Subject: a rabbit that dances across the floor

Hello,

We make toys for toddlers and want a musical dancing rabbit for children from twelve months. It drives about by itself, plays songs with lights, waves its paws and moves its eyes. When it meets a chair leg it must find its own way off. The child should also be able to fold its ears and set them up again. We plan on 100,000 a year.

It must fit a carton 170 mm wide, 125 mm deep and 220 mm high, ready built, and weigh under 450 g with cells. On hard floors it should do 0.15 to 0.3 m/s on fresh cells, with 50 to 100 waves a minute. We want at least six buttons, an off setting and two loudness levels. It runs at 4.5 V from alkaline AA cells (14.5 x 50.5 mm), behind a cover that needs a tool, and a set should last three hours of play.

It has to pass the toy safety standard for this age. For you that means a 90 N pull and a 0.34 N m twist on anything a child can grip, 110 N pressed down on the head, a 50 N poke at eyes, buttons and battery cover, and 67 N across an ear near its tip. Gaps at the joints of driven parts must stay under 5 mm.

The toy should leave our gate at about 4.50 US dollars without cells. We have our own toolroom, moulding presses and assembly lines. Near us are die casters, turners, wire benders, extruders, blow moulders, stampers, sinterers, sewing rooms, printers, cold headers and board assemblers.

Please send us a complete design.

Regards,
Product manager, toddler toys

# The design

**Finding its way off a chair leg**

The first question is how the toy turns away. Two driven wheels with a motor each, plus a bump sensor, would do it. I expect about 0.35 A in the dance with one motor, and a second adds at least its idle current of about 0.15 A. With some 1.5 Ah usable at that drain, 1.5 / 0.5 = 3.0 h, which leaves no margin on the three hours. The 4.50 dollars doesn't welcome a second motor either. So one motor does everything, and the steering is mechanical.

The drive wheels sit in a turret that swivels endlessly under the belly. An upright shaft comes down through its hollow neck and turns the axle through equal mitre gears. What the wheels refuse to take swings the turret until they roll again. No wire enters it.

This works only if the turret's friction is right. A force F at the driven wheel's tread loads the turret by F times the wheel's radius plus half the track, 9 + 12.3 = 21.3 mm. I put rolling resistance at just under 0.15 N, which gives 3.1 mN m. At about 370 g, with the centre of mass about 17 mm behind the turret and the rear axle at 33 mm, the turret carries about 1.7 N. That weight rests dry on a ring of 27 mm mean diameter: 1.7 N x 0.2 x 13.5 mm = 4.6 mN m. The toy therefore keeps its course while it rolls, and swings once the wheel pushes with 0.22 N.

One wheel is pressed on the axle and the other runs loose, so they can turn at different speeds. Four wheels on a real floor rock, and the driven one must not be the one that lifts. The bearing beside the loose wheel is therefore an upright slot with 0.2 mm of lift. The turret's weight then acts at the other bearing, 7.15 mm off centre, and the driven wheel gets 1.7 x (12.3 + 7.15) / 24.6 = 1.34 N. A grip of 0.16 is enough to swing the turret.

**Gearing**

A 130-size brushed motor is the cheap standard choice. At 4.5 V it runs 9,375 rpm free, and I estimate 6,600 rpm at 0.7 mN m. An 8-tooth pinion on a 32-tooth crown and two stages of 10 to 30 give 36 to 1. The 18 mm wheels turn at 183 to 260 rpm, or 0.17 to 0.245 m/s. At 0.7 mN m the shaft gets roughly 16 mN m after losses. Rolling takes 0.15 N x 9 mm = 1.4 mN m and the paws about as much again, so torque is ample.

But for the mitre pair, the gears are module 0.5, moulded, with acetal against PA6 wherever they mesh. The mitre pair sees the stalled motor's 70 mN m at a small radius, so it is glass-filled PA6 at module 0.7. The shafts are cold-headed steel in plain greased bores of the turret and of a two-piece ABS case; rolling bearings would cost money and gain nothing at these speeds. The shafts step down from 2.6 to 2 mm, and two of them on to 1.7 mm, so each gear pressed on them finds a stop and doesn't scrape over another's knurl.

**Paws that a child will grab**

A further 10 to 30 stage turns a crank at 61 to 87 rpm. Its 3.5 mm throw lifts a slider on the back of the gear case. Two slots in the slider rock the paw levers, 14.5 mm long, by 14° either way. The slider's stem runs on through the neck and tips both eyes.

Without an overload device, a stalled motor could put 3 x 70 / 3.5 = 60 N into the slider, or 25 N at a hand 35 mm from its pivot. A sprung ratchet in the crank slips at about 40 mN m instead: 11.4 N in mid-stroke, and 4.7 N at the hand. Near either end of the stroke the crank gains leverage and this limit no longer holds, though little travel is left there.

An arm that passed through a plain slot, 13 mm from its pivot, would leave 2 x 13 x sin 14° = 6.3 mm open at the end of its swing. I use a 25 mm ball in a spherical hole, with 0.35 mm all round in every position. It turns on 6 mm pins moulded on the shells. Fins on the ball meet stops in the shells 1.5° past the normal swing.

**Where the cells go**

Low in the base would be best for balance. But the turret's well reaches 22 mm back and the body's inside ends near 59 mm, so 37 mm remains for three cells that need 44 mm side by side, and the rear wheels want the same space. The cells lie across the back, centred 65 mm up, behind a door with two captive screws. The price is a rearward centre of mass.

**Shells, keys and wiring**

At 100,000 a year every plastic piece is injection moulded. The shells of body and head are ABS with 2.4 mm walls. Above the one-piece lower body they part in one upright plane through shoulders, neck and ears, so paws, neck and ears are trapped as the halves close. The seams are lapped. The paws are translucent PC, because a lamp shines through each.

The rear wheels run on bought pins laid in the base plate, with a screw by either end of each pin so that a pull on the wheel doesn't open the seat far enough to free the pin. The ears turn on pegs between two hard stops, and one acetal leaf holds both in either position.

Six belly keys press silicone pads with carbon pills straight onto the main board, which saves six switches. The seventh, the forelock, has a small board in the head. The main board also carries the controller, a voice chip and the heart's lamp, and a bought 28 mm speaker sits behind a grille in the back of the head. A three-position slide switch in the right foot gives off, quiet and loud; off cuts the supply.

The leads are 28 AWG. Three go through a window in the lower body to the foot switch, a pair to each paw in a slack loop, and four up the neck. The plugged leads go in before the shell that hides them closes. Resettable fuses cover the rail and the motor, and the controller stops a stalled motor.

**Putting it together**

The gear case is filled from behind: clutch, turret with its shaft, then the lay gear, which is laid in beside its mates and slid 1 mm into mesh. The motor slides in along its own axis. Wheels, base plate and lower body come next, then the gearbox from above. The front halves of the feet hang on spigots until they are screwed. Front shell with keys and board, paws, back shell and head follow, and the cells go in last. The owner opens only the battery door.

**Check against the brief**

- Size: met. 150 mm over the paws, 110 mm from the pouch on the belly to the tail, 197 mm to the ear tips.
- Mass: met by estimate, about 370 g with cells.
- Speed and waves: met by calculation on fresh cells, 0.17 to 0.245 m/s and 61 to 87 a minute.
- Turning away: to be tested. The margin between 3.1 and 4.6 mN m is narrow, and dust or grease on the ring will shift it. If the toy strays or sticks, the ring's diameter must change.
- Songs and lights: to be tested on the first boards.
- Buttons, loudness and folding ears: met, with seven keys, off and two levels, and two ear positions.
- Supply and cover: 4.5 V from three AA cells behind screws is met, and so is their length, with 54.5 mm between the contacts for 50.5 mm and a spring. Their thickness isn't: the bay's floor and the door's ribs stand 14.5 mm apart, which leaves a 14.5 mm cell no play. The ribs must be made lower.
- Three hours: to be tested; 1.5 Ah / 0.35 A gives 4.3 h.
- Joint gaps: met. 0.35 mm at the paws, about 1 mm over a fully tipped eye, 1.75 mm round the turret, and up to about 4 mm outboard of the drive wheels.
- 90 N pull: to be tested. Pulled straight outward, a paw puts about 8 MPa on the shell pins, and a foot 11 MPa on the lug round its spigot. Pulled forward at the hand, a paw loads each pin with about 90 x 35 / 20 = 158 N, against 45 N in the straight pull. That makes 8 x 158 / 45 = 28 MPa at its root, and is the paw's case to try first. Pins of 5 mm would see 28 x (6 / 5)³ = 48 MPa, which is past ABS's limit of about 45; 6 mm is about the most that the skin covers at the front of the shoulders. The posts round the pins in the paws are 9.4 mm thick there, and 8.4 mm beside the lever, where the lamps' leads pass. Pulled forward, a foot bends its lug at the root, 17 mm from the screw: 90 x 17 x 6 / (10 x 3²) = 102 MPa if the lug bore it alone. How much the body's side takes off it has to be worked out before release, and the lug thickened if that is too little.
- 0.34 N m twist: to be tested. A forced paw puts 24 N on a fin at its stop. Forced back from dead centre it puts 24 N on the slider's arm, about 5 MPa at the root.
- 110 N on the head and the 50 N pokes: to be tested.
- 67 N across an ear: to be tested. I estimate 30 MPa in the neck, close enough to ABS's limit to watch.
- Cost: not costed. One motor, plain bores, moulded gears and pads on the board serve it, but pieces, bought parts and assembly have yet to be priced against the 4.50 dollars.

Two more weak spots stay open. The rear stud is only 4 mm behind the rear axle, so a toy tilted back much beyond 15° will sit down on its rump; the stud must move further back on the base plate. The clutch's slip torque depends on friction, and I expect 28 to 55 mN m across production, so its spring has to be settled on moulded samples.

design.py (build123d, millimetres) builds the pieces and their assembly, and ends with product, the parts list, where each made piece names the folder of its shop programs. Its other words: bodies: what moves as one, the first standing still; joins: how the copies of a body hold; joints: a tree, each at 0 in the pose drawn; stops: copies that meet at the end of a range; loops: pins that close a linkage; couples: gears, screws, belts and cables; rolls: how it runs on the floor; cables: drawn only; order: each copy with the way it comes from, and how far; show: about six seconds of the product at work; along: threaded on before the wire is fixed; bends: pressed aside as the other moves; yearly: how many are made in a year; spec: the ratings, loads, sizes and flows of such a product; drives: what moves each axis. Part 1 of 4:

FILE: design.py
import functools
import math
from bisect import bisect
from itertools import accumulate

from build123d import *


# ---------------------------------------------------------------- sizes: walls, fits and screws of all mouldings
WALL = 2.4  # shells
RIB = 1.5  # gear case, battery bay, ribs
DRAFT = 0.6  # degrees, on walls, ribs and bosses
SLOPE = math.tan(math.radians(DRAFT))
SHUT = 6  # times the draft, where cavity and core shut on each other
COVE = RIB / 2  # inside corners between walls; the outside ones have a wall more
PLAY = 0.2  # a side, between mouldings that move
LIP, LIP_HIGH = 1.15, 1.5  # lapped seams: how far under the skin the lip begins, and its height
MID = 14  # parting plane of body, paws and head, behind the turret
SCREW, PILOT, CLEAR, BOSS, WELL = 2.6, 2.05, 2.9, 5.4, 5.6  # thread-forming screw: its holes, its boss, the well for its head
SMALL, SMALL_PILOT, SMALL_CLEAR, SMALL_BOSS = 2, 1.55, 2.2, 4.2
SEAT = 1.8  # under a screw's head
THICK, SHAFT, THIN = 2.6, 2, 1.7  # the steel shafts step down, so that each gear has a stop and passes over the knurls of the others
TIGHT, LOOSE, LEAD = -0.03, 0.1, (0.4, 0.15)  # a bore on a knurl and a running bore, on the diameter; length and flare of their lead-ins

# ---------------------------------------------------------------- sizes: the skin
# Rows: place along the piece, its two sides, its front and back, and how full the front and the back half are.
BASE_Z = 7.5  # underside above the floor
TORSO = [(BASE_Z, -37, 37, -23.4, 50.5, 2.35, 3.2), (8.8, -37.8, 37.8, -23.5, 54, 2.35, 2.95), (11, -39.2, 39.2, -23.7, 57, 2.35, 2.7), (16, -42.2, 42.2, -24.1, 61, 2.35, 2.45),
         (24, -46, 46, -24.8, 64.1, 2.4, 2.35), (36, -48.8, 48.8, -26.4, 65.2, 2.45, 2.3), (48, -49.6, 49.6, -27.4, 65.5, 2.45, 2.3),
         (60, -48.8, 48.8, -27.2, 64, 2.45, 2.3), (72, -46.3, 46.3, -25, 60.7, 2.45, 2.35), (82, -42, 42, -21.3, 55.7, 2.45, 2.4),
         (89, -35.5, 35.5, -16, 48.7, 2.4, 2.4), (93.8, -24, 24, -7, 37.5, 2.2, 2.2), (96, -8, 8, 7, 22, 2, 2)]
HEAD = [(96, -9, 9, 6, 22, 2, 2), (97.6, -25, 25, -8.5, 36.5, 2.2, 2.1), (102, -39.5, 39.5, -19.5, 46.5, 2.7, 2.2), (108, -46, 46, -24.2, 51, 2.9, 2.2),
        (114, -47.6, 47.6, -24.8, 52.6, 2.9, 2.2), (125, -46, 46, -21.8, 53, 2.65, 2.2), (136, -41.3, 41.3, -17.8, 49.8, 2.4, 2.2),
        (145, -33.3, 33.3, -12, 43.3, 2.2, 2.1), (151.5, -20.5, 20.5, -2.5, 32.5, 2.1, 2), (154, -4, 4, 10.8, 17.6, 2, 2)]
FOOT_MID, FOOT_WALL = 10, 2.2  # the seam across each foot
FOOT = [(7, 20.6, 65.4, -9.4, 40, 2.05, 2.55), (8.2, 19.2, 66.8, -10.8, 41.4, 2.05, 2.55), (10.5, 18.6, 67.4, -11.4, 42, 2.05, 2.55), (16, 18.8, 67.2, -11, 41.7, 2.05, 2.55),
        (22, 20, 65, -8.7, 39, 2, 2.45), (27.5, 24, 59.5, -4.5, 33, 2, 2.3), (31, 30, 51, 1, 24.5, 2, 2.1), (32.3, 37, 44, 7, 15, 2, 2)]
BAG_MID, BAG_BLEND = -9, (5, 4)  # the carrot bag is a pouch that runs on into a rolled rim, and is blended into the belly all round, outside and inside
BAG = [(39.8, -29, -21, -14, -4, 2, 2), (41.2, -33.4, -15.5, -21, 3, 2, 2), (44, -37, -10.5, -27.8, 10, 2.1, 2), (48.2, -39.2, -6.4, -32.6, 15, 2.2, 2), (52.8, -40.2, -4, -34.6, 17, 2.2, 2),
       (55.6, -40.6, -1.8, -36.2, 18, 2.2, 2), (58.4, -41, 0.6, -38, 20, 2.25, 2), (61.6, -40.8, 0.4, -37.8, 20, 2.25, 2), (64.2, -39.2, -1.8, -35, 17, 2.2, 2), (65.8, -36.8, -5, -29.8, 12, 2.2, 2),
       (66.6, -34, -9, -22.5, 4, 2.1, 2), (67, -30, -14, -15, -3, 2, 2)]
SHOULDER, PAW_DROOP, BALL, PAW_WALL = (40, 76), 2, 12.5, 2.3  # x and z of the paw's pivot, how far the arm hangs, the ball at its root
BALL_GAP = 0.35  # the ball fills its hole all round through the whole swing, so that no finger gets in
ARM = [(3, -5.6, 5.6, -5.4, 5.8, 2, 2), (10, -5.8, 5.8, -5.4, 6.6, 2.1, 2), (16.5, -7, 7, -5.5, 9.4, 2.3, 2), (23.5, -9.2, 9.2, -5.6, 12.9, 2.5, 2.1),
       (29, -9.3, 9.3, -5.5, 13.3, 2.6, 2.1), (32.9, -7, 7, -4.9, 10, 2.5, 2.1), (34.7, -3.6, 3.6, -3.1, 5.2, 2.2, 2), (35.2, -1, 1, -1, 1.3, 2, 2)]
EAR = [(2, -6.4, 6.4, -3.6, 3.6, 3.5, 3.5), (7.5, -6.4, 6.4, -3.6, 3.6, 3.5, 3.5), (12.5, -6.5, 6.5, -3.6, 3.7, 3.5, 3.5), (19, -8.4, 8.4, -3.5, 4.5, 3.2, 2.6), (27, -11.2, 11.2, -3.3, 6, 3, 2.3),
       (36, -11.2, 11.2, -2.8, 6, 3, 2.2), (43, -7.8, 7.8, -2.3, 4.3, 3, 2.2), (47, -3.6, 3.6, -1.6, 2.2, 2.5, 2), (48.1, -0.8, 0.8, -0.5, 0.6, 2, 2)]
UPRIGHT = Plane((0, 0, 0), x_dir=(0, 0, 1), z_dir=(0, 1, 0))  # rows rise along z
FRONT, BACK = -1, 1

# ---------------------------------------------------------------- sizes: base
PLATE_T, PLATE_HALF, PLATE_BACK, PLATE_CORNER, PLATE_KNEE = 1.8, 32.4, 44, 10, 1
PLATE_TOP = BASE_Z + PLATE_T
LEDGE_TOP = PLATE_TOP + SEAT
WELL_D, WELL_R = 40.5, 22  # the turret's opening, and the plate's nose round it
SIDE_BOSS, SIDE_BOSS_D, REAR_STUD, FRONT_STUD = (33.5, 10), 5.8, 37, (20.5, -14.7)
STUD_D, FRONT_STUD_D, STUD_BLEND = 5.2, 4.2, 0.6
STUD_Z, REAR_STUD_Z = 1.5, 0.5  # off the floor; the rear one catches the toy when it leans back by 8 degrees
SEAM_X, SEAM, EDGE_BLEND = 24.6, 0.15, 0.6  # fine seams in the underside: their place beside the front studs, and their depth
PLATE_SCREWS = [(-SIDE_BOSS[0], SIDE_BOSS[1]), SIDE_BOSS, (0, REAR_STUD)]
PLATE_BOSS_Z, GATE_TAB = 16, 5  # the plate is gated on a tab at its rear edge, which stands in a window of the ledge
REAR_AXLE, REAR_D, REAR_W, REAR_HUB, REAR_WEB = (25, 33), 17, 3.2, 3.6, 1.8
REAR_SLOT, SLOT_PAD, BLISTER, PIN_D, PIN_L = (5.5, 18.2), (0.5, 4.4), (14, 3.7), 1.5, 10  # a pad on either side of the slot keeps the tread off its wall
WHEEL_SCREW, WHEEL_BOSS_Z = (5.1, 4), 14  # x and y from a rear wheel's middle: a screw by either end of its pin keeps the pin trapped when the wheel is pulled
WHEEL_SCREWS = [(way * (REAR_AXLE[0] + end * WHEEL_SCREW[0]), REAR_AXLE[1] - end * WHEEL_SCREW[1]) for way in (-1, 1) for end in (-1, 1)]
RIM_R, RIM_Z, BACK_RIM, STEP = 85, 107.5, 23, 13.8  # the grey rim is an arc in front and level behind, with a step between
LIP_REACH, LIP_FOOT = {FRONT: 44, BACK: 40}, 40  # how far the rim's lips run out, and where the front shell's begins
BODY_SCREW, TAB_Y, TAB_T, TAB_FOOT = (41.4, 55), 11.9, 2.4, 34.5
BODY_JOINT = TAB_Y + TAB_T / 2 + 0.04
FOOT_SCREW, LUG_Y, LUG_T, LUG_R, SPIGOT = (60, 16.5), 16.6, 3, 3.7, 4.4  # a spigot in the lug carries the front of the foot until it is screwed
WIRE_WAY = (-41.7, (2, 7.5), (15.5, 24.5))  # a window in the wall under the right foot, which passes the plug of the switch: x at its sill, y and z
TOES, TOE_R = [(58.8, -6.6, -46), (64.9, 1.4, -26)], 4.5  # creases: x, y and the way that each faces
SLIDER_X, SLIDER_SLOT, SLIDER_RUN, KNOB = -51, (15, 7.3), 4, (9, 6.5)
SWITCH, SWITCH_Z, SWITCH_LEVER = (10.6, 7.5, 4.5), 12.6, (2, 1.5, 4)

# ---------------------------------------------------------------- sizes: turret
TURRET_D, TURRET_Z, TURRET_ANGLE = 37, 6, -11.5
WHEEL_D, WHEEL_W, TRACK, WHEEL_RIBS = 18, 3.6, 24.6, 72
AXLE_Z = WHEEL_D / 2
WINDOW, TURRET_SCREW, RIDGE_R = (9.5, 9.8), 13.4, 5.1  # half length and inner edge of the wheels' windows
# The mitre gears are glass-filled, and their teeth are tied to a web: a stalled motor's 70 mN m gives 65 MPa. With all play taken up, their contact ratio is 1.1.
MITRE_TEETH, MITRE_MODULE, MITRE_PRESSURE, MITRE_R = 10, 0.7, 25, 3.9
MITRE_TOE, MITRE_WEB, MITRE_BACK, END_PLAY = 2, (4.1, 5.3), 6.35, 0.05  # from the apex; the hub's back runs on the carrier
MITRE_TIGHT = -0.02  # glass-filled nylon stretches less than the other gears
CARRIER_HALF = MITRE_BACK + END_PLAY + RIB
CARRIER_D, CARRIER_DISC = TURRET_D - 2.4, (18.5, 19.7)  # roofs the wheels
AXLE_LIFT = 0.2  # the bearing by the loose wheel is an upright slot, so that the axle rocks and the drive wheel keeps the floor
# The turret's 1.7 N rests dry on a ring, and takes about 4.5 mN m to swing. Rolling asks 3.1 of that; blocked, the wheel gives it with 0.2 N, a sixth of its load.
NECK_D, THRUST_RING, RING_Z = 6, (27, 1.2), 20  # the ring's mean diameter and width, and where it runs under the gear case
HUB_OUT, HUB_D, WHEEL_WEB = TRACK / 2 + 2.9, 4.8, 1.6
WHEEL_SEAT = (10.4, HUB_OUT - 1)  # the axle's end stops on the floor of the drive wheel's bore
AXLE_STEPS = [(3.6, -HUB_OUT - 1, -HUB_OUT - PLAY), (THICK, -HUB_OUT - PLAY, MITRE_TOE), (SHAFT, MITRE_TOE, WHEEL_SEAT[0]), (THIN, *WHEEL_SEAT)]  # diameter, from, to

# ---------------------------------------------------------------- sizes: gearbox
MODULE, SHIFT, BACKLASH = 0.5, 0.3, 0.1
MOTOR_TEETH, CROWN_TEETH, PINION_TEETH, WHEEL_TEETH = 8, 32, 10, 30
STAGE = WHEEL_TEETH / PINION_TEETH
WHEEL_RATIO = CROWN_TEETH / MOTOR_TEETH * STAGE * STAGE  # 36 to 1; the crank turns at a third of that
LAY_X, LAY_PIN, LAY_FOOT = MODULE * (PINION_TEETH + WHEEL_TEETH) / 2, 10, 21  # with all bores at the end of their play, the spur stages keep contact ratios of 1.1 and 1.2
FLOOR_Z, FACE, CROWN_Z, CEILING = 21.5, 2.6, 33.2, 39
LAY_FACE, LAY_SLIDE = 2.2, 1  # the lay gear's wheel leaves room for its gate under the shelf; it is laid in beside its mates, and slid into mesh
GEAR_WEB, GEAR_HOLLOW = 1.5, (3, 5.8)  # a wheel's web, and the radii between which it lies
LAY_Z, GEAR_Z, LAY_WHEEL = 23.1, 23.8, 26.9  # undersides of the lay gear and the shaft's collar, of the output gear, and of the lay gear's wheel
SHELF, SHELF_X = (29.7, 31.7), 5.2  # two shelves carry the crown gear, which the motor's pinion presses onto them
CROWN_DISC, CROWN_SEAT, CROWN_TOOTH = 1.2, (6, 7), 2.1 * MODULE  # its disc, the radii of the ring that it runs on, and the height of its teeth
MOTOR_X, MOTOR_Z = -11.3, CROWN_Z + MODULE * (MOTOR_TEETH / 2 + 1.3 + SHIFT)
CRANK_Z, THROW, CRANK_PIN, JOURNAL = 51, 3.5, 3.5, 11.2  # it runs at 61 rpm in greased bores of the case
CLUTCH_Y = -MODULE * (PINION_TEETH / 2 + 1.3 + SHIFT)
CASE_DEEP = 9.2
CASE_OUT = CASE_DEEP + RIB
GEAR_ROOM = ((-9.7, 19), (FLOOR_Z + RIB, CEILING), CASE_DEEP)
CRANK_ROOM = ((-9.7, 9.7), (CEILING + RIB, CRANK_Z + 9.3), CASE_DEEP)
MOTOR_D, MOTOR_FLATS, MOTOR_L, MOTOR_BOSS, MOTOR_TAB = 20.1, 15.1, 25, 6.1, 6.6
MOTOR_ROOM = ((MOTOR_X - MOTOR_L - 0.15, MOTOR_X + 0.1), (MOTOR_Z - 11, MOTOR_Z + 11), MOTOR_FLATS / 2 + 0.05)
CASE_SCREWS = [(14.5, 46.5, 180), (-14.5, 53.5, 0), (23.8, 29, 180), (-31, 51, -90)]  # x, z and the way to the wall that carries the lug
CASE_LUG, CASE_PEGS = 2.5, [(MOTOR_X + 0.5, MOTOR_Z + 11.3), (GEAR_ROOM[0][1] + 0.4, sum(SHELF) / 2)]
CASE_FEET = {FRONT: FRONT_STUD, BACK: (18, 19)}
TOP_PINION, MOTOR_PINION = (CEILING + RIB + PLAY, 44.1), (2.4, 9)  # the first stops on the end of its shaft, and the second is pressed flush with it
UPRIGHT_STEPS = [(SHAFT, AXLE_Z + MITRE_TOE, AXLE_Z + MITRE_BACK), (THICK, AXLE_Z + MITRE_BACK, LAY_Z), (3.8, LAY_Z, GEAR_Z), (THICK, GEAR_Z, GEAR_Z + FACE),
                 (SHAFT, GEAR_Z + FACE, TOP_PINION[0]), (THIN, TOP_PINION[0], TOP_PINION[1] - 0.7)]
CRANK_HEAD, CRANK_HUB, CRANK_FLANGE = (4.2, 2), 4, CASE_DEEP - 1.3
CRANK_SEAT = CRANK_HEAD[1] + PLAY - CASE_DEEP  # the clutch crown runs against the shaft's head
CRANK_STEPS = [(CRANK_HEAD[0], PLAY - CASE_DEEP, CRANK_SEAT), (THICK, CRANK_SEAT, CLUTCH_Y + PLAY), (SHAFT, CLUTCH_Y + PLAY, 4)]
# The clutch's dog rides up its ramps while three square lugs slide in the crank's drum. It slips at 28 mN m with a friction of 0.08, at 41 with 0.2 and at 55 with 0.3.
RAMPS, RAMP_ANGLE, RAMP_H, RAMP_R = 6, 25, 0.65, (2.7, 4.3)
DOG, DOG_LUGS, LUG_W, DRUM = (9.2, 1.8, 6), 3, 3, (9.6, 12.4)  # the dog's disc, its thickness and its hub; the drum inside and outside
CLUTCH_SPRING = (0.8, 7.8, 4, 13.7)  # wire, outside, coils, free length: 11.2 N at rest, and 12.9 N on the crest of the ramps
GUIDES, GUIDE_D = (37, 66), 4.4
YOKE_Y, YOKE_T, YOKE_W, YOKE_ARM = CASE_OUT + 0.35, 1.8, 17, (16, 9)  # arms, at root and end, and levers bear 67 N on a paw with the crank on dead centre
STEM_RIB, STEM_GUIDE = YOKE_Y - 3.5, (97, 101)  # the front of the stem's rib; the neck guides the stem from both sides
FORK, FORK_MOUTH = 5, (5, 4)  # half the fork's height; length and half height of its mouth, which finds the rocker's pin wherever the eyes stand
LEVER, LEVER_Y, LEVER_W, LEVER_PIN, LEVER_TAIL, TAIL_W = 14.5, (-0.9, 2.1), 9, 4, 6, 6.8
PAW_SWING = math.degrees(math.asin(THROW / LEVER))
PAW_STOP = PAW_SWING + 1.5  # a forced paw meets the shells as soon as the play of the linkage is taken up
STOP_ANGLES, FIN, FIN_R, FIN_T = (-70, 127), 16, 15.5, 2.5  # the shells' stops, counted up from the arm; the fins on the ball: degrees wide, reach, thickness in each half
TRUNNION, TRUNNION_Y, PAW_POST, PAW_PEGS = 6, 9, (8.4, 9.4), (4.4, 3.4)  # the shells' pins and where they end; the paw's post, beside the lamp's leads and round the pin, and its pegs through the lever
PAW_LAMP, PAW_SCREW, PAW_JOINT, PAW_SEAT, SMALL_WELL = 18, 27.5, 3, 4.5, 4.2

# ---------------------------------------------------------------- sizes: belly, back and neck
FAN, FAN_R, FAN_START, FAN_STEP, KEY_W = (-2, 76), (30, 48), -7.5, 21.5, (7.6, 14)
KEY_BULGE, KEY_CORNERS = (0.5, 0.9, 1), (3.6, 5.4)  # how far a key's inner end, its sides and its outer end bow out; its inner and outer corners
CUSHION_R, CUSHION_EDGE = 34, 1.5  # the caps are domed, and roll over into their sides
CUSHION_T = 1.9  # the dome bears a hard press on its two posts
FAN_KEYS = {"red": (48, 3.1), "turquoise": (48, 3.1), "orange": (48, 2.4), "green": (44.5, 1.8)}  # outer radius, and how far the crown of each stands out
FAN_ANGLES = {colour: FAN_START + k * FAN_STEP for k, colour in enumerate(FAN_KEYS)}
HEART, CARROT = (9.5, 69.5), (-20, 74)
KEY_WALL, KEY_GUIDE, KEY_TAB, KEY_TRAVEL = 1.3, 3.5, 1.2, 1
BOARD_Y, BOARD_T = -14, 1.2
BOARD = [(-26, 30.5), (15, 30.5), (33, 47), (33, 62.5), (23, 80), (-24, 80), (-27, 77), (-27, 31.5)]
BOARD_SCREWS = [(-21, 38), (3, 55.5), (23.5, 66.5), (-6.5, 73.5)]
PAD_D, PAD_H, PAD_PEG, PAD_PEGS = 7.6, 3.7, 1.4, 4.4
PILL, PILL_GAP = (2.4, 0.5), 0.3  # the carbon pill closes before the key stops, even if the key is pressed at one end
PLUGS = {"battery": (21, 53.5, 2), "switch": (-21, 59.5, 3), "motor": (-22, 52, 2), "head": (-6, 66, 4), "left paw": (17, 61.5, 2), "right paw": (-21, 65, 2)}  # x, z, ways
PLUG_PITCH, PLUG_H = 2, 8  # JST PH
TAIL, TAIL_R = (62.7, 33), 9
CELL_D, CELL_L, CELL_PITCH, BAY_Z, BAY_FLOOR = 14.3, 50.3, 14.7, 65, 29.4  # IEC LR6 (AA) cells
CELL_Y = BAY_FLOOR + CELL_D / 2 + 0.05
CONTACT_T, CONTACT, CONTACT_TAB, CONTACT_EYE = 0.46, 9.4, (3.2, 5.6), (0, -4.1, 1)  # in the flat
FOLD_R = 0.5  # the tabs are folded over behind the floor of the bay
FOLD_END = RIB + math.pi / 2 * (FOLD_R + CONTACT_T / 2)
CELL_SPRING, CELL_SPRING_L = (0.45, 4.8, 3, 7.4), 4.2  # wire, outside, coils and free length, then as fitted
BAY_HALF = ((CELL_L + CELL_SPRING_L) / 2 + CONTACT_T, 1.5 * CELL_PITCH + 0.15)
DOOR_SCREW, DOOR_SEAT, DOOR_EAR, DOOR_BOSS = (33, 70), 42.5, 8.4, 13
BAY_LAND, DOOR_NOTCH = 0.9, (8, 0.7, 1.6)  # the bay's top edge is blunted; a notch for a fingernail under the door also clears its gate
DOOR_SCREW_SIZES, DOOR_HOLE = (14, 8.5, 1.9), 2.3  # length, and length and diameter of the waist
NECK_SCREW, NECK_JOINT = (9, 83.3), -5  # under the top cell
NECK_R, NECK_Z, NECK_KEY = (12.3, 14.3, 16.8), (96, 99.3, 101.8), 3  # bore, groove and flange

# ---------------------------------------------------------------- sizes: head
EYE, EYE_R, EYE_CRANK, EYE_PIN, ROCKER_D, ROCKER_SEAT = (18, -11.3, 123), 12, 8, 2.5, 3.6, 30.6
EYE_SWING = math.degrees(math.asin(THROW / EYE_CRANK))
EYE_WINDOW, EYE_PEG = (19.2, 125.6, 9), 3
BRACKET_Y, BRACKET_T, BRACKET_SPAN = EYE[1] + 5.8, 2, 31  # behind the sweep of the eye's rim
BRACKET_SCREWS = [(x, EYE[2] + way * BRACKET_SPAN / 2) for x in (-EYE[0], EYE[0]) for way in (-1, 1)]
NOSE_Z, NOSE, NOSE_Y, NOSE_SEAT = 116.5, (5.6, 3.9, 3.4), -23.5, -19.5
NOSE_FLAT = 0.5  # under the nose, inside the muzzle, for the gate
EAR_PIVOT, EAR_LEAN, EAR_SWING, EAR_HUB, EAR_T, EAR_PEG, EAR_SOCKET = (24, 149), 5, 85, 6.9, 7.4, 4.8, 11
EAR_CREASE = (5.5, 18, 2)  # from, to, width
COLLAR_R = 25  # where the seat of the neck's flange runs out into the wall
HEAD_SCREWS, HEAD_JOINT = [(38.5, 112), (31, 134)], 5
HEAD_RIB, DETENT_T, DETENT_PRELOAD, NOTCH, NOTCH_ANGLE = (10.2, 11.7), 1.6, 0.2, 0.6, 25  # flat flanks let an ear go at 20 to 40 mN m, either way
DETENT_R = EAR_HUB + DETENT_T - NOTCH - DETENT_PRELOAD  # from the ear's pivot to the middle of the nose, which lies on the leaf's line
DETENT_Z = EAR_PIVOT[1] - DETENT_R * math.cos(math.radians(EAR_LEAN)) - DETENT_T / 2
HEAD_BOARD_Z, HEAD_BOARD = 143.8, (10, 10, 13, 4)  # half sizes of the board and of its ears
HEAD_PLUGS = {"neck": (-3.6, 6.9, 4), "speaker": (5.6, 6.9, 2)}  # under the board, open to the back of the head: x, y, ways
FORELOCK_Z, FORELOCK_TAB = HEAD_BOARD_Z + BOARD_T + PAD_H, 1.8
TUFTS = [(0, 5.4, 9.1), (-5.4, 4, 7.1), (5.4, 4, 7.1)]  # x, radius and height of each tuft's round
SPEAKER_D = 28  # outside diameter
SPEAKER_H = 5  # depth over all
SPEAKER_RIM = 2  # width of the gasket on the rim
SPEAKER_RIM_H = 0.6  # gasket thickness
SPEAKER_TRAY = 2.6  # basket depth, rim to floor
SPEAKER_FLOOR = 22  # diameter of the basket's floor
SPEAKER_CUP = 13.5  # magnet cup diameter
SPEAKER_VENT = 2.2  # vents in the floor
SPEAKER, SPEAKER_EDGE, SPEAKER_SCREW, CLAMP_Y = (45.2, 121), SPEAKER_RIM_H + 0.5, 19.5, 41.1


# ---------------------------------------------------------------- lofted bodies
def laid(rows, wall=0.0, count=24):
    """Rows at even steps, on curves through the given ones, set in by wall square to the skin."""
    steps = [math.hypot(b[0] - a[0], max(abs(v - u) for u, v in zip(a[1:5], b[1:5]))) for a, b in zip(rows, rows[1:])]
    rates = [[(v - u) / h for u, v in zip(a, b)] for a, b, h in zip(rows, rows[1:], steps)]
    inner = [[(p * k + q * h) / (h + k) for p, q in zip(a, b)] for a, b, h, k in zip(rates, rates[1:], steps, steps[1:])]
    slopes = [[1.5 * p - 0.5 * q for p, q in zip(rates[0], inner[0])], *inner, [1.5 * p - 0.5 * q for p, q in zip(rates[-1], inner[-1])]]
    marks, out = [0, *accumulate(steps)], []
    for i in range(count):
        s = i * marks[-1] / (count - 1)
        k = min(bisect(marks, s), len(steps)) - 1
        t, h = (s - marks[k]) / steps[k], steps[k]
        ends = list(zip(rows[k], rows[k + 1], slopes[k], slopes[k + 1]))
        r = [(1 + 2 * t) * (1 - t) ** 2 * a + t * (1 - t) ** 2 * h * p + t * t * (3 - 2 * t) * b + t * t * (t - 1) * h * q for a, b, p, q in ends]
        d = [6 * t * (1 - t) * (b - a) / h + (1 - t) * (1 - 3 * t) * p + t * (3 * t - 2) * q for a, b, p, q in ends]
        rise = [way * d[j] / max(d[0], 0.02) for j, way in zip((1, 2, 3, 4), (-1, 1, -1, 1))]
        mean = sum(rise) / 4
        shift = wall * mean / math.hypot(1, mean)
        sides = [r[j] + way * (g * shift - wall * math.hypot(1, g)) for j, way, g in zip((1, 2, 3, 4), (-1, 1, -1, 1), rise)]
        out.append((r[0] + shift, *sides, *r[5:], min(math.hypot(1, mean), 3)))
    return out


def section(row, mid, side):
    """The outline of one row: two halves that lean in from mid by their draft; with side, one half and its chord."""
    x, y0, y1, z0, z1, n0, n1, steep = row
    y, half, edges = (y0 + y1) / 2, (y1 - y0) / 2, {}
    for way, high, power in ((BACK, z1 - mid, n1), (FRONT, z0 - mid, n0)):
        if side == -way:
            edges[way] = Edge.make_line((x, y0, mid), (x, y1, mid))
            continue
        lean = 1.6 * SLOPE * steep * abs(high)
        turns = [k * math.pi / 400 for k in range(401)]
        rise = [abs(math.sin(t)) ** (2 / power) if 0 < k < 400 else 0 for k, t in enumerate(turns)]
        fine = [Vector(x, y + (half - lean * r) * math.copysign(abs(math.cos(t)) ** (2 / power), math.cos(t)), mid + high * r) for t, r in zip(turns, rise)]
        run = [0, *accumulate((b - a).length for a, b in zip(fine, fine[1:]))]
        spots = [(bisect(run, s := run[-1] * k / 12) - 1, s) for k in range(1, 12)]
        points = [fine[0], *(fine[i] + (fine[i + 1] - fine[i]) * ((s - run[i]) / (run[i + 1] - run[i])) for i, s in spots), fine[-1]]
        ways = [Vector(0, -lean, k * high).normalized() * (run[-1] / 12) for k in (1, -1)]
        edges[way] = Edge.make_spline(points, ways, parameters=list(range(13)), scale=False)
    return Wire([edges[side or BACK], edges[-(side or BACK)]])


def lofted(rows, mid, wall=0.0, side=0, at=UPRIGHT, count=24):
    """A smooth solid through rows; with wall, the room inside it; with side, its front or back half, which reaches a little past the parting."""
    past = side * (0.4 + abs(wall) / 5)
    return Solid.make_loft([at * section(row, mid - past, side) for row in laid(rows, wall, count)])


def skin_y(rows, mid, x, z, side, wall=0.0):
    """Where the front or the back of an upright body lies at x and z."""
    fine = laid(rows, wall, 96)
    k = bisect([row[0] for row in fine], z)
    t = (z - fine[k - 1][0]) / (fine[k][0] - fine[k - 1][0])
    _, x0, x1, front, back, n0, n1, steep = (a + t * (b - a) for a, b in zip(fine[k - 1], fine[k]))
    deep, power, r = *((front - mid, n0) if side == FRONT else (back - mid, n1)), 1
    for _ in range(4):
        r = max(1 - (abs(x - (x0 + x1) / 2) / ((x1 - x0) / 2 - 1.6 * SLOPE * steep * abs(deep) * r)) ** power, 0) ** (1 / power)
    return mid + deep * r


def profile(rows, mid, wall, at=UPRIGHT):
    """A body's outline in its parting plane, set in by wall."""
    sides = [[at.from_local_coords((row[0], row[k], mid)) for row in laid(rows, wall, 48)] for k in (1, 2)]
    ends = [Edge.make_line(sides[0][k], sides[1][k]) for k in (0, -1)]
    return Face(Wire([Edge.make_spline(sides[0]), ends[1], Edge.make_spline(sides[1]), ends[0]]))


def band(face, start, end):
    """A face in a parting plane, thickened along y from start to end."""
    return Solid.extrude(face.moved(Pos(0, start, 0)), Vector(0, end - start, 0))


@functools.cache
def torso(wall=0.0, side=0):
    return lofted(TORSO, MID, wall, side)


@functools.cache
def skull(wall, side):
    return lofted(HEAD, MID, wall, side)


@functools.cache
def shoe(wall, side):
    """The left foot, on a flat sole that rises from the seam by its draft."""
    rows = [(FOOT[0][0], *FOOT[2][1:]), *FOOT[2:]] if wall > 1 else FOOT
    sole = slab((0, 90), (FOOT_MID - 3 * side, FOOT_MID + 40 * side), (BASE_Z + 0.9 * wall - 3 * SLOPE, 60), "y", -1)
    return (lofted(rows, FOOT_MID, wall, side) & sole).solid()


def bagged(wall):
    """The front of the torso with the carrot bag blended into it."""
    form = torso(wall, FRONT) + lofted(BAG, BAG_MID, wall, FRONT, count=26)
    return form.fillet(BAG_BLEND[wall > 1], form.faces().sort_by(Axis.Y)[0].edges())


ARM_PLANE = Plane.XZ.rotated((0, PAW_DROOP, 0)).reverse()


@functools.cache
def arm(wall, side):
    return lofted(ARM, 0, wall, side, ARM_PLANE, 28)


# ---------------------------------------------------------------- features with draft
def at_y(y):
    """A sketch plane across y, with x to the right and z up; it faces the front."""
    return Plane.XZ.offset(-y)


def at_z(z):
    return Plane.XY.offset(z)


def both(x, *rest):
    return [(-x, *rest), (x, *rest)]


def cone(a, b, d, grow=1):
    """A round from a to b, d across at a, that widens (1) or narrows (-1) by the draft, or stays as it is (0)."""
    a, b = Vector(a), Vector(b)
    long, at = (b - a).length, Plane(a, z_dir=b - a)
    return Solid.make_cone(d / 2, d / 2 + grow * SLOPE * long, long, at) if grow else Solid.make_cylinder(d / 2, long, at)


def pin_y(x, z, y0, y1, d, grow=1):
    return cone((x, y0, z), (x, y1, z), d, grow)


def pin_z(x, y, z0, z1, d, grow=1):
    return cone((x, y, z0), (x, y, z1), d, grow)


def boss_y(x, z, y0, y1, d, hole):
    """A cored boss from its free end y0 to its root y1."""
    return pin_y(x, z, y0, y1, d) - pin_y(x, z, y0, y1, hole, -1)


def slab(x, y, z, along=None, grow=1):
    """A block between three pairs of limits. With along, it has its sizes at the first limit on that axis, and widens or narrows from there by the draft."""
    limits = dict(x=x, y=y, z=z)
    if not along:
        return Solid.make_box(*(abs(b - a) for a, b in (x, y, z)), Plane((min(x), min(y), min(z))))
    ways = dict(x=Vector(1, 0, 0), y=Vector(0, 1, 0), z=Vector(0, 0, 1))
    (start, end), (u, v) = limits[along], (k for k in "xyz" if k != along)
    run = ways[along] * math.copysign(1, end - start)
    u, v = (u, v) if ways[u].cross(run).dot(ways[v]) > 0 else (v, u)
    corner = ways[along] * start + ways[u] * min(limits[u]) + ways[v] * min(limits[v])
    wide, high, spread = abs(limits[u][1] - limits[u][0]), abs(limits[v][1] - limits[v][0]), grow * SLOPE * abs(end - start)
    return Solid.make_wedge(wide, abs(end - start), high, -spread, -spread, wide + spread, high + spread, Plane(corner, x_dir=ways[u], z_dir=ways[v]))


def drafted(sketch, way, grow=1):
    """A sketch drawn out along way, widening or narrowing by the draft."""
    return Solid.extrude_taper(sketch.faces()[0], Vector(way), -grow * DRAFT)


def turned(points, at=(0, 0, 0), axis=(0, 0, 1)):
    """A solid of revolution through points (radius, height)."""
    round_ = Solid.revolve(Face(Wire.make_polygon([(r, 0, h) for r, h in points])), 360, Axis.Z)
    return round_.moved(Plane(at, z_dir=axis).location)


def bore(d, start, end, both_ends=False):
    """A hole along z, with a lead-in where it starts."""
    long, mouth = math.copysign(LEAD[0], end - start), d / 2 + LEAD[1]
    far = [(d / 2, end - long), (mouth, end)] if both_ends else [(d / 2, end)]
    return turned([(0, start), (mouth, start), (d / 2, start + long), *far, (0, end)])


def blend(r, z, size, out=1):
    """A ring that rounds the corner at radius r and height z: it reaches size outward and size down, or up if out is -1."""
    corners, inset = [(r + size, 0, z), (r + size, 0, z + out * 0.1), (r - 0.1, 0, z + out * 0.1), (r - 0.1, 0, z - out * size), (r, 0, z - out * size)], size * (1 - math.sqrt(0.5))
    arc = Edge.make_three_point_arc(corners[-1], (r + inset, 0, z - out * inset), corners[0])
    return Solid.revolve(Face(Wire([*(Edge.make_line(p, q) for p, q in zip(corners, corners[1:])), arc])), 360, Axis.Z)


def cove(a, b, u, v, size=COVE):
    """A strip that rounds the inside corner from a to b, between two walls that run off along u and v."""
    a, b, u, v = Vector(a), Vector(b), Vector(u), Vector(v)
    corners = [a + u * size, a + u * size - v * 0.1, a - (u + v) * 0.1, a + v * size - u * 0.1, a + v * size]
    arc = Edge.make_three_point_arc(corners[-1], a + (u + v) * size * (1 - math.sqrt(0.5)), corners[0])
    return Solid.extrude(Face(Wire([*(Edge.make_line(p, q) for p, q in zip(corners, corners[1:])), arc])), b - a)


def polar(r, degrees):
    """A place in a parting plane, about the origin."""
    return Vector(r, 0, 0).rotate(Axis.Y, -degrees)


def bullet(a, b, r):
    """A drafted round that starts flat at a and ends in a ball of radius r about b."""
    a, b = Vector(a), Vector(b)
    long, s, c = (b - a).length, math.sin(math.radians(DRAFT)), math.cos(math.radians(DRAFT))
    points = [(0, 0, long + r), (0, 0, 0), (r / c + long * SLOPE, 0, 0), (r * c, 0, long + r * s)]
    tip = Edge.make_three_point_arc(points[3], (r * math.sqrt(0.5), 0, long + r * math.sqrt(0.5)), points[0])
    outline = Wire([*(Edge.make_line(p, q) for p, q in zip(points, points[1:])), tip])
    return Solid.revolve(Face(outline), 360, Axis.Z).moved(Plane(a, z_dir=b - a).location)


def ball(at, r, pole=(0, 0, 1), seam=(0, 1, 0)):
    return Solid.make_sphere(r, Plane(at, x_dir=seam, z_dir=pole))


def egg(at, long, r, axis):
    """A spheroid of radius r about axis, and half length long along it."""
    half = Edge.make_ellipse(long, r, Plane((0, 0, 0), x_dir=(0, 0, 1), z_dir=(1, 0, 0)), 0, 180)
    outline = Wire([half, Edge.make_line((0, 0, -long), (0, 0, long))])
    return Solid.revolve(Face(outline), 360, Axis.Z).moved(Plane(at, x_dir=(0, 0, 1), z_dir=axis).location)


def beyond(y, side):
    """All that lies in front of y, or behind it."""
    return slab((-150, 150), (y, y + 150 * side), (-50, 250))


def lap(rows, mid, side, wall, at=UPRIGHT, under=LIP):
    """The front half's lip, or the rebate that takes it in the back half."""
    if side == BACK:
        return band(profile(rows, mid, under - 0.1, at), -1, LIP_HIGH + PLAY)
    return band(profile(rows, mid, under, at), -0.5, LIP_HIGH) - band(profile(rows, mid, wall - 0.15, at), -1, LIP_HIGH + 1)


def above_rim(side, lift=0.0, start=5):
    """What lies above the lower body's rim, raised by lift. The rim falls away from the parting by the shells' draft."""
    if side == FRONT:
        return pin_y(0, RIM_Z, MID + 6, -60, 2 * (RIM_R - lift - 6 * SLOPE))
    low = [(y, BACK_RIM + lift - SLOPE * (y - MID)) for y in (start, 100)]
    outline = Wire.make_polygon([(-90, y - (k in (0, 3)) * SLOPE * (z - BACK_RIM), z) for k, (y, z) in enumerate([*low, (100, 130), (start, 130)])])
    return Solid.extrude(Face(outline), Vector(180, 0, 0))


# ---------------------------------------------------------------- gear teeth
PRESSURE = math.radians(20)


def half_tooth(teeth, shift, r, module=MODULE, pressure=PRESSURE):
    """Half the angle that an involute tooth takes at radius r."""
    pitch = module * teeth / 2
    a = math.acos(min(pitch * math.cos(pressure) / r, 1))
    thick = module * (math.pi / 2 + 2 * shift * math.tan(pressure)) - BACKLASH / 2
    return thick / (2 * pitch) + math.tan(pressure) - pressure - math.tan(a) + a


def flank(teeth, shift, top=1.0, module=MODULE, pressure=PRESSURE):
    """Radius and half angle of a flank at its root, middle and tip."""
    pitch = module * teeth / 2
    root, tip = pitch + module * (shift - 1.25), pitch + module * (shift + top)
    return [(r, half_tooth(teeth, shift, r, module, pressure)) for r in (root, (root + tip) / 2, tip)]


def toothed(teeth, points, z=0.0, phase=0.0):
    """A wheel's outline from three points of one flank; phase turns it by parts of a pitch."""
    edges, pitch = [], 2 * math.pi / teeth
    place = lambda k, way, r, a: (r * math.cos((k + phase) * pitch + way * a), r * math.sin((k + phase) * pitch + way * a), z)
    for k in range(teeth):
        up, down = [place(k, -1, *p) for p in points], [place(k, 1, *p) for p in points[::-1]]
        edges += [Edge.make_three_point_arc(*up), Edge.make_line(up[2], down[0]), Edge.make_three_point_arc(*down), Edge.make_line(down[2], place(k + 1, -1, *points[0]))]
    return Wire(edges)


def spur(teeth, z0, z1, phase=0.0):
    """Pinions are shifted out, and their wheels in by as much."""
    points = flank(teeth, SHIFT, 0.85) if teeth <= PINION_TEETH else flank(teeth, -SHIFT)
    return Solid.extrude(Face(toothed(teeth, points, z0, phase)), Vector(0, 0, z1 - z0))


def crown_ring(teeth):
    return MODULE * teeth / 2 - 0.3, MODULE * teeth / 2 + 0.7


def crown_tooth(teeth, pinion):
    """One tooth of a crown wheel, on z = 0 along +x: at each radius it is the rack that rolls on the pinion there."""
    axis, sections = MODULE * (pinion / 2 + 1.3 + SHIFT), []
    for r in crown_ring(teeth):
        roll = r * pinion / teeth
        slope = math.tan(math.acos(MODULE * pinion / 2 * math.cos(PRESSURE) / roll))
        half = lambda z: math.pi * r / teeth - roll * half_tooth(pinion, SHIFT, roll) - BACKLASH / 2 + (axis - z - roll) * slope
        root = min(half(-0.1), 0.42 * 2 * math.pi * r / teeth)
        sections.append(Wire.make_polygon([(r, -root, -0.1), (r, root, -0.1), (r, half(CROWN_TOOTH), CROWN_TOOTH), (r, -half(CROWN_TOOTH), CROWN_TOOTH)]))
    return Solid.make_loft(sections, ruled=True)


# ---------------------------------------------------------------- base
def plate_outline(z, grow=0.0):
    nose, half = WELL_R + grow, PLATE_HALF + grow
    a = math.acos(WELL_R / math.hypot(PLATE_HALF, PLATE_KNEE)) - math.atan2(PLATE_KNEE, PLATE_HALF)
    touch = (nose * math.cos(a), -nose * math.sin(a))
    knee = (half * math.cos(a) - nose) / math.sin(a)
    with BuildSketch(at_z(z)) as outline:
        with BuildLine():
            Polyline(touch, (half, knee), (half, PLATE_BACK + grow), (-half, PLATE_BACK + grow), (-half, knee), (-touch[0], touch[1]))
            ThreePointArc((-touch[0], touch[1]), (0, -nose), touch)
        make_face()
        fillet(outline.vertices().group_by(Axis.Y)[-1], PLATE_CORNER + grow)
        fillet([v for v in outline.vertices() if abs(v.Y - knee) < 0.01], 2 + grow)
        with Locations(*both(*SIDE_BOSS)):
            Circle(SIDE_BOSS_D / 2 + grow)
        if grow < 0.5:
            fillet([v for v in outline.vertices() if abs(abs(v.X) - half) < 0.01 and abs(v.Y - SIDE_BOSS[1]) < SIDE_BOSS_D], 0.9 - grow)
    return outline.sketch


def over_plate(grow):
    return Solid.extrude(plate_outline(BASE_Z, grow).face(), Vector(0, 0, 2 * PLATE_T))


def foot_z(side):
    """Where the gear case's flange rests on its bosses."""
    return FLOOR_Z + SLOPE * abs(CASE_FEET[side][1])


def pin_groove(x, y):
    return pin_groove_round(x, y) + slab((x - PIN_L / 2 - PLAY, x + PIN_L / 2 + PLAY), (y - PIN_D / 2 - 0.02, y + PIN_D / 2 + 0.02), (REAR_D / 2, PLATE_TOP + 1))


def pin_groove_round(x, y):
    return cone((x - PIN_L / 2 - PLAY, y, REAR_D / 2), (x + PIN_L / 2 + PLAY, y, REAR_D / 2), PIN_D + 0.04, 0)


def make_base_plate():
    with BuildPart() as plate:
        extrude(plate_outline(BASE_Z), PLATE_T, dir=(0, 0, 1))
        with BuildPart(mode=Mode.PRIVATE) as blister:
            with BuildSketch():
                SlotOverall(*BLISTER)
                split(bisect_by=Plane.XZ)
            revolve(axis=Axis.X)
            split(bisect_by=Plane.XY.offset(-0.3), keep=Keep.BOTTOM)
        with Locations(*both(*REAR_AXLE, REAR_D / 2)):
            add(blister.part)
        add(bullet((0, REAR_STUD, BASE_Z + 1), (0, REAR_STUD, REAR_STUD_Z + STUD_D / 2), STUD_D / 2))
        add(pin_z(0, 0, BASE_Z + 1, FLOOR_Z - 0.1, 2 * WELL_R - 0.2, -1))  # the well's wall
        add((blend(WELL_R - 0.12, PLATE_TOP, COVE + 0.15, -1) & over_plate(-0.05)).solids())
        add(slab((-GATE_TAB / 2, GATE_TAB / 2), (PLATE_BACK - RIB, PLATE_BACK), (BASE_Z + 1, PLATE_TOP + RIB)))
        add(pin_z(0, 0, BASE_Z - 1, FLOOR_Z, WELL_D), mode=Mode.SUBTRACT)
        fillet([e for e in plate.edges().filter_by(GeomType.CIRCLE) if abs(e.radius - WELL_D / 2) < 0.05], EDGE_BLEND)
        for x, y in PLATE_SCREWS:
            add(pin_z(x, y, PLATE_BOSS_Z, BASE_Z + 1, BOSS))
            add(pin_z(x, y, PLATE_BOSS_Z, BASE_Z if x else STUD_Z + 1.8, PILOT, -1), mode=Mode.SUBTRACT)
        for x, y in WHEEL_SCREWS:
            add(pin_z(x, y, WHEEL_BOSS_Z, BASE_Z + 1, SMALL_BOSS))
            add(pin_z(x, y, WHEEL_BOSS_Z, PLATE_TOP - 0.5, SMALL_PILOT, -1), mode=Mode.SUBTRACT)
        for x, y in both(*SIDE_BOSS):
            add(turned([(0, 0), (1.8, 0), (0.9, 0.9), (0, 0.9)], (x, y, BASE_Z)), mode=Mode.SUBTRACT)
        for x, y in both(*CASE_FEET[BACK]):
            add(pin_z(x, y, foot_z(BACK), BASE_Z + 1, BOSS))
            add(pin_z(x, y, foot_z(BACK), PLATE_TOP, PILOT, -1), mode=Mode.SUBTRACT)
        with BuildSketch(at_z(BASE_Z - 2)):
            with Locations(*both(*REAR_AXLE)):
                SlotOverall(*REAR_SLOT[::-1], rotation=90)
                with GridLocations(REAR_SLOT[0], 1, 2, 1):
                    Rectangle(2 * SLOT_PAD[0], SLOT_PAD[1], mode=Mode.SUBTRACT)
        extrude(amount=5, mode=Mode.SUBTRACT)
        add([pin_groove(x, y) for x, y in both(*REAR_AXLE)], mode=Mode.SUBTRACT)
    return plate.part


def lug_outline(way):
    """A foot's lug as seen from the front, drawn out well past both its faces."""
    x, z = way * FOOT_SCREW[0], FOOT_SCREW[1]
    with BuildSketch(at_y(LUG_Y + 5)) as outline:
        Polygon((way * 38, z - LUG_R), (x, z - LUG_R), (x + way, z + LUG_R - 0.3), (way * 49, BACK_RIM - 0.1), (way * 38, BACK_RIM - 0.1), align=None)
        with Locations((x, z)):
            Circle(LUG_R)
    return Solid.extrude(outline.sketch.face(), Vector(0, -10, 0))


def foot_lug(way):
    across, thick = (way * 38, way * (FOOT_SCREW[0] + LUG_R + 2)), (LUG_Y - LUG_T / 2, LUG_Y + LUG_T / 2)
    plate = slab(across, thick, (FOOT_SCREW[1], BACK_RIM), "z") + slab(across, thick, (FOOT_SCREW[1], BASE_Z), "z", -1)
    return (lug_outline(way) & plate).solid()


def well_way():
    return pin_z(0, 0, BASE_Z - 1, FLOOR_Z + 1, 2 * WELL_R + 0.4)


def well_relief():
    """A chamfer under the ledge, which clears the root of the well's wall."""
    return (turned([(0, 0), (WELL_R + 1.6, 0), (WELL_R, 1), (0, 1)], (0, 0, PLATE_TOP - 0.35)) & over_plate(0.1)).solid()


def wire_way():
    """The window's inner part, with its sill, and its outer part, with its head. They meet on a leaning plane."""
    x, across, (sill, head) = WIRE_WAY
    between = Plane((x, 0, sill), z_dir=(1, 0, SHUT * SLOPE))
    return [slab((x - 8, x + 5), across, heights, "z").split(between, keep) for heights, keep in (((sill, head), Keep.TOP), ((head, sill), Keep.BOTTOM))]


def gate_window():
    return slab((-GATE_TAB / 2 - 1, GATE_TAB / 2 + 1), (PLATE_BACK - RIB - 0.5, PLATE_BACK + 2), (PLATE_TOP - 0.3, LEDGE_TOP + 1), "z")


def wheel_way():
    """The rear wheels' slots in the ledge, which widen upward past the towers beside them."""
    with BuildSketch(at_z(PLATE_TOP)) as slots:
        with Locations(*both(*REAR_AXLE)):
            SlotOverall(*REAR_SLOT[::-1], rotation=90)
    return [drafted(slot, (0, 0, WHEEL_BOSS_Z + SEAT + 1 - PLATE_TOP), SHUT) for slot in slots.sketch.faces()]


def wheel_boss_room(x, y):
    """The inside of a tower beside a rear wheel. It is open toward the wheel, where there is no room for a wall."""
    wide, wheel = SMALL_BOSS + PLAY, math.copysign(REAR_AXLE[0], x)
    return pin_z(x, y, WHEEL_BOSS_Z, BASE_Z + 1, wide) + slab((x, wheel), (y - wide / 2 + 0.5, y + wide / 2 - 0.5), (WHEEL_BOSS_Z, BASE_Z + 1), "z")


def rim_lip(side):
    """Stands upright on the rim."""
    across = [LIP_REACH[side] * math.sin(k * math.pi / 30) / math.sin(0.4 * math.pi) for k in range(-12, 13)]
    rim = lambda x: RIM_Z - math.sqrt(RIM_R ** 2 - x ** 2) if side == FRONT else BACK_RIM
    outer, inner = ([(x, skin_y(TORSO, MID, x, rim(x), side, under), BASE_Z) for x in across] for under in (LIP + 0.05, WALL - 0.2))
    outline = Wire([Edge.make_spline(outer), Edge.make_line(outer[-1], inner[-1]), Edge.make_spline(inner), Edge.make_line(inner[0], outer[0])])
    return (Solid.extrude(Face(outline), Vector(0, 0, 40)) & above_rim(side, -0.3)).solid() - above_rim(side, LIP_HIGH)


def seam(a, b):
    """A fine groove in the underside."""
    a, b = Vector(*a, BASE_Z), Vector(*b, BASE_Z)
    across, deep = (b - a).normalized().cross(Vector(0, 0, 2 * SEAM)), Vector(0, 0, SEAM)
    return Solid.extrude(Face(Wire.make_polygon([a + deep, a - deep + across, a - deep - across])), b - a)

def make_lower_body():
    with BuildPart() as body:
        # inside: the ledge that the base plate is drawn up against, screw towers, gearbox bosses, tabs for the shells
        extrude(plate_outline(BASE_Z + 1.5, RIB), LEDGE_TOP - BASE_Z - 1.5, dir=(0, 0, 1))
        for x, y in PLATE_SCREWS:
            add(pin_z(x, y, PLATE_BOSS_Z + SEAT, PLATE_TOP, BOSS + 2 * RIB + PLAY))
        for x, y in WHEEL_SCREWS:
            add(pin_z(x, y, WHEEL_BOSS_Z + SEAT, PLATE_TOP, SMALL_BOSS + 2 * RIB - PLAY, 2))
        for x, y in both(*FRONT_STUD):
            add(pin_z(x, y, foot_z(FRONT), BASE_Z + 1.5, BOSS))
        for x, z in both(*BODY_SCREW):
            way = math.copysign(1, x)
            tab = slab((x - way * 4, way * 52), (TAB_Y - TAB_T / 2, TAB_Y + TAB_T / 2), (z + 3.2, BASE_Z + 1), "z")
            add(tab - slab((x + way * 3.1, way * 60), (0, 30), (TAB_FOOT, 70), "z"))
        add(torso(1.5), mode=Mode.INTERSECT)
        # the bowl, with a lip that stands inside the shells
        add(torso() - torso(WALL) - above_rim(FRONT, 0, STEP) - above_rim(BACK, 0, STEP))
        add([rim_lip(FRONT), rim_lip(BACK)])
        # outside: studs and the lugs for the feet
        for x, y in both(*FRONT_STUD):
            stud = pin_z(x, y, STUD_Z, BASE_Z + 1, FRONT_STUD_D - 0.1)
            add([stud.fillet(1, stud.edges().sort_by(Axis.Z)[:1]), Pos(x, y) * blend(FRONT_STUD_D / 2, BASE_Z, STUD_BLEND)])
            add(pin_z(x, y, foot_z(FRONT), STUD_Z + 1.8, PILOT, -1), mode=Mode.SUBTRACT)
        for way in (-1, 1):
            add([seam((way * SEAM_X, FRONT_STUD[1] - 3), (way * SEAM_X, 0)), seam((way * SIDE_BOSS[0], FOOT_MID), (way * 38, FOOT_MID))], mode=Mode.SUBTRACT)
        for x, z in both(*FOOT_SCREW):
            add(foot_lug(math.copysign(1, x)) - torso(1.5))
            add(pin_y(x, z, LUG_Y - 3, LUG_Y + 3, SPIGOT + PLAY, 0), mode=Mode.SUBTRACT)
        add([pin_y(x, z, TAB_Y - 3, TAB_Y + 3, CLEAR, 0) for x, z in both(*BODY_SCREW)], mode=Mode.SUBTRACT)
        # the base plate's recess, and what passes through the ledge
        extrude(plate_outline(BASE_Z - 1, 0.17), PLATE_T + 1, dir=(0, 0, 1), taper=2 * DRAFT, mode=Mode.SUBTRACT)
        add([well_way(), gate_window()], mode=Mode.SUBTRACT)
        add(well_relief(), mode=Mode.SUBTRACT)
        for x, y in PLATE_SCREWS:
            add(pin_z(x, y, PLATE_BOSS_Z, BASE_Z + 1, BOSS + PLAY), mode=Mode.SUBTRACT)
            add(pin_z(x, y, PLATE_BOSS_Z, PLATE_BOSS_Z + SEAT, CLEAR, 0), mode=Mode.SUBTRACT)
        for x, y in WHEEL_SCREWS:
            add([wheel_boss_room(x, y), pin_z(x, y, WHEEL_BOSS_Z, WHEEL_BOSS_Z + SEAT, SMALL_CLEAR, 0)], mode=Mode.SUBTRACT)
        add(wheel_way(), mode=Mode.SUBTRACT)
        with BuildSketch(at_z(PLATE_TOP)):
            with Locations((0, CASE_FEET[BACK][1] - 4)):
                RectangleRounded(2 * CASE_FEET[BACK][0] + BOSS + 1, 15.4, 3)
        extrude(amount=SEAT, mode=Mode.SUBTRACT)
        add(wire_way(), mode=Mode.SUBTRACT)
    return body.part


def make_rear_wheel():
    with BuildPart() as wheel:
        with BuildSketch(Plane.XZ):
            with Locations((REAR_D / 2 - REAR_W / 2, 0)):
                Circle(REAR_W / 2)
            Rectangle(REAR_D / 2 - REAR_W / 2, REAR_WEB, align=(Align.MIN, Align.CENTER))
            Rectangle(1.9, REAR_HUB, align=(Align.MIN, Align.CENTER))
        revolve(axis=Axis.Z)
        add(bore(PIN_D + PLAY, -REAR_HUB / 2, REAR_HUB / 2, True), mode=Mode.SUBTRACT)
    return wheel.part


# ---------------------------------------------------------------- feet
def slider_slot():
    """The opening in the sole with its rounded lip, as in a left foot."""
    half, long, low, top = SLIDER_SLOT[1] / 2, SLIDER_SLOT[0] - SLIDER_SLOT[1], BASE_Z - 0.05, BASE_Z + FOOT_WALL + 0.3
    with BuildPart() as opening:
        with BuildSketch(Plane.YZ.offset(long / 2), mode=Mode.PRIVATE) as side:
            Polygon((0, low - 1), (half + 1, low - 1), (half + 1, low), (half, low), (half, top), (0, top), align=None)
            fillet(side.vertices().sort_by_distance((half, low, 0))[0], 0.9)
        add([Solid.extrude(side.sketch.face(), Vector(-long, 0, 0)), Solid.revolve(side.sketch.face(), -180, Axis((long / 2, 0, 0), (0, 0, 1)))])
        add(opening.part.rotate(Axis.Z, 180))
    return opening.part.solid().translate((-SLIDER_X, FOOT_MID, 0))


def foot_half(side, switch):
    x, z = FOOT_SCREW
    joint = LUG_Y + side * (LUG_T / 2 + 0.03)
    with BuildPart() as foot:
        if side == FRONT:
            add(boss_y(x, z, FOOT_MID, -20, BOSS + 0.6, PILOT - 0.1))
        else:
            add(pin_y(x, z, joint, 50, WELL + 2.4))
        if switch and side == FRONT:  # two cheeks hold the switch by its ends
            for way in (-1, 1):
                end = -SLIDER_X + way * SWITCH[0] / 2
                add(slab((end - way * 1.1, end + way * 1.3), (FOOT_MID, -20), (SWITCH_Z - 1.4, SWITCH_Z + SWITCH[2] + 1.4), "y"))
        add(shoe(0.9, side), mode=Mode.INTERSECT)
        add(shoe(0, side) - shoe(FOOT_WALL, side))
        add(beyond(FOOT_MID, -side), mode=Mode.SUBTRACT)
        over_sole = slab((30, 80), (0, 20), (BASE_Z + 4.5 - (side == BACK) * PLAY, 50))
        add((lap(FOOT, FOOT_MID, side, FOOT_WALL, under=LIP - 0.1) & over_sole).solids(), mode=Mode.ADD if side == FRONT else Mode.SUBTRACT)
        if side == FRONT:
            spigot = pin_y(x, z, joint + LUG_T - 0.3, joint - 0.1, SPIGOT, 0)
            add([pin_y(x, z, joint, FOOT_MID - 0.2, BOSS + 0.4), spigot.chamfer(0.3, None, spigot.edges().sort_by(Axis.Y)[-1:])])
            add(pin_y(x, z, joint + LUG_T, FOOT_MID - 0.2, PILOT + 0.04, -1), mode=Mode.SUBTRACT)
            for toe_x, toe_y, facing in TOES:
                out = Vector(1, 0, 0).rotate(Axis.Z, facing) * (TOE_R - 0.5)
                add(pin_z(toe_x + out.X, toe_y + out.Y, 0, 30, 2 * TOE_R, 0), mode=Mode.SUBTRACT)
        else:
            add([pin_y(x, z, joint + SEAT, 50, WELL), pin_y(x, z, joint, joint + SEAT, CLEAR, 0)], mode=Mode.SUBTRACT)
        if switch:
            add(slider_slot(), mode=Mode.SUBTRACT)
            if side == FRONT:
                half = SWITCH[0] / 2 + 0.05
                add(slab((-SLIDER_X - half, -SLIDER_X + half), (FOOT_MID - SWITCH[1] / 2, FOOT_MID + 0.1), (SWITCH_Z - 0.03, SWITCH_Z + SWITCH[2] + 0.03), "y"), mode=Mode.SUBTRACT)
        add(torso(-0.15), mode=Mode.SUBTRACT)
    return foot.part


def make_left_foot_front():
    return foot_half(FRONT, False)


def make_left_foot_back():
    return foot_half(BACK, False)


def make_right_foot_front():
    return mirror(foot_half(FRONT, True), Plane.YZ)


def make_right_foot_back():
    return mirror(foot_half(BACK, True), Plane.YZ)


def make_volume_slider():
    """Stands on z = 0 with the face that slides on the inside of the sole."""
    top = SWITCH_Z - BASE_Z - FOOT_WALL - 0.1
    with BuildPart() as knob:
        with BuildSketch():
            SlotOverall(*KNOB)
        extrude(amount=-2.4)
        fillet(knob.edges().group_by(Axis.Z)[0], 2)
        for x in (-1.7, 0, 1.7):  # ribs run over the dome
            with BuildSketch(Plane.YZ.offset(x - 0.45)) as rib:
                Rectangle(KNOB[1] + 0.3, 3.1, align=(Align.CENTER, Align.MAX))
                fillet(rib.vertices().group_by(Axis.Y)[0], 1.8)
            extrude(amount=0.9)
        with BuildSketch():
            SlotOverall(SLIDER_SLOT[0] + SLIDER_RUN + 0.6, SLIDER_SLOT[1] + 2)
        extrude(amount=1.1)
        with BuildSketch():
            RectangleRounded(SWITCH_LEVER[0] + 2.4, SWITCH_LEVER[1] + 2.4, 1)
        extrude(amount=top)
        add(slab((-1.05, 1.05), (-0.8, 0.8), (top - SWITCH_LEVER[2] - 0.1, top), "z"), mode=Mode.SUBTRACT)
    return knob.part


# ---------------------------------------------------------------- turret, drawn with its axle along y
def axle_bores():
    """Half of each lies in the cover, and half in the carrier."""
    return [pin_y(0, AXLE_Z, -12, 0, THICK + LOOSE, 0), pin_y(0, AXLE_Z, 0, 12, SHAFT + LOOSE, 0)]


def make_turret_cover():
    rim, floor = TURRET_D / 2 - 1.4, TURRET_Z + RIB
    with BuildPart() as cover:
        add(pin_z(0, 0, AXLE_Z + RIB, TURRET_Z, TURRET_D, -1))
        fillet(cover.edges().sort_by(Axis.Z)[0], 0.5)
        add(pin_z(0, 0, floor, AXLE_Z + 2, 2 * rim), mode=Mode.SUBTRACT)
        add(pin_y(0, AXLE_Z, -WINDOW[1], WINDOW[1], 2 * RIDGE_R, 0) & slab((-9, 9), (-12, 12), (0, floor)))
        add([pin_y(0, AXLE_Z, -WINDOW[1], WINDOW[1], 2 * RIDGE_R - 2.4, 0), pin_y(0, AXLE_Z, MITRE_TOE, MITRE_BACK - 0.4, 2 * (MITRE_R + PLAY), 0)], mode=Mode.SUBTRACT)
        for way in (-1, 1):  # lower halves of the axle's bearings
            wall = slab((-RIDGE_R + 0.6, RIDGE_R - 0.6), (way * (CARRIER_HALF - RIB), way * CARRIER_HALF), (AXLE_Z, 0), "z")
            add(wall & pin_y(0, AXLE_Z, -12, 12, 2 * RIDGE_R - 0.4, 0))
        add(axle_bores(), mode=Mode.SUBTRACT)
        with BuildSketch(at_z(TURRET_Z - 3)):
            Circle(rim - 0.05)
            Rectangle(2 * WINDOW[0], TURRET_D, mode=Mode.INTERSECT)
            Rectangle(TURRET_D, 2 * WINDOW[1], mode=Mode.SUBTRACT)
        extrude(amount=AXLE_Z - TURRET_Z + 3, mode=Mode.SUBTRACT)
        fillet([e for e in cover.edges().filter_by(Axis.Y) if abs(e.center().Z - TURRET_Z) < 0.01 and abs(e.center().X) < RIDGE_R], 2)  # the ridge runs out into the face
        for x, y in both(TURRET_SCREW, 0):
            add(pin_z(x, y, AXLE_Z, floor - 0.5, 8, 0))
            add([Pos(x, y) * bore(4.5, TURRET_Z, TURRET_Z + SEAT), pin_z(x, y, TURRET_Z, AXLE_Z, SMALL_CLEAR, 0)], mode=Mode.SUBTRACT)
    return cover.part


def carrier_outline(inset):
    with BuildSketch(at_z(AXLE_Z)) as outline:
        Circle(TURRET_D / 2 - 1.5 - inset)
        Rectangle(TURRET_D, 2 * (CARRIER_HALF - inset), mode=Mode.INTERSECT)
        fillet(outline.vertices(), COVE + RIB + PLAY - inset)
    return outline.sketch
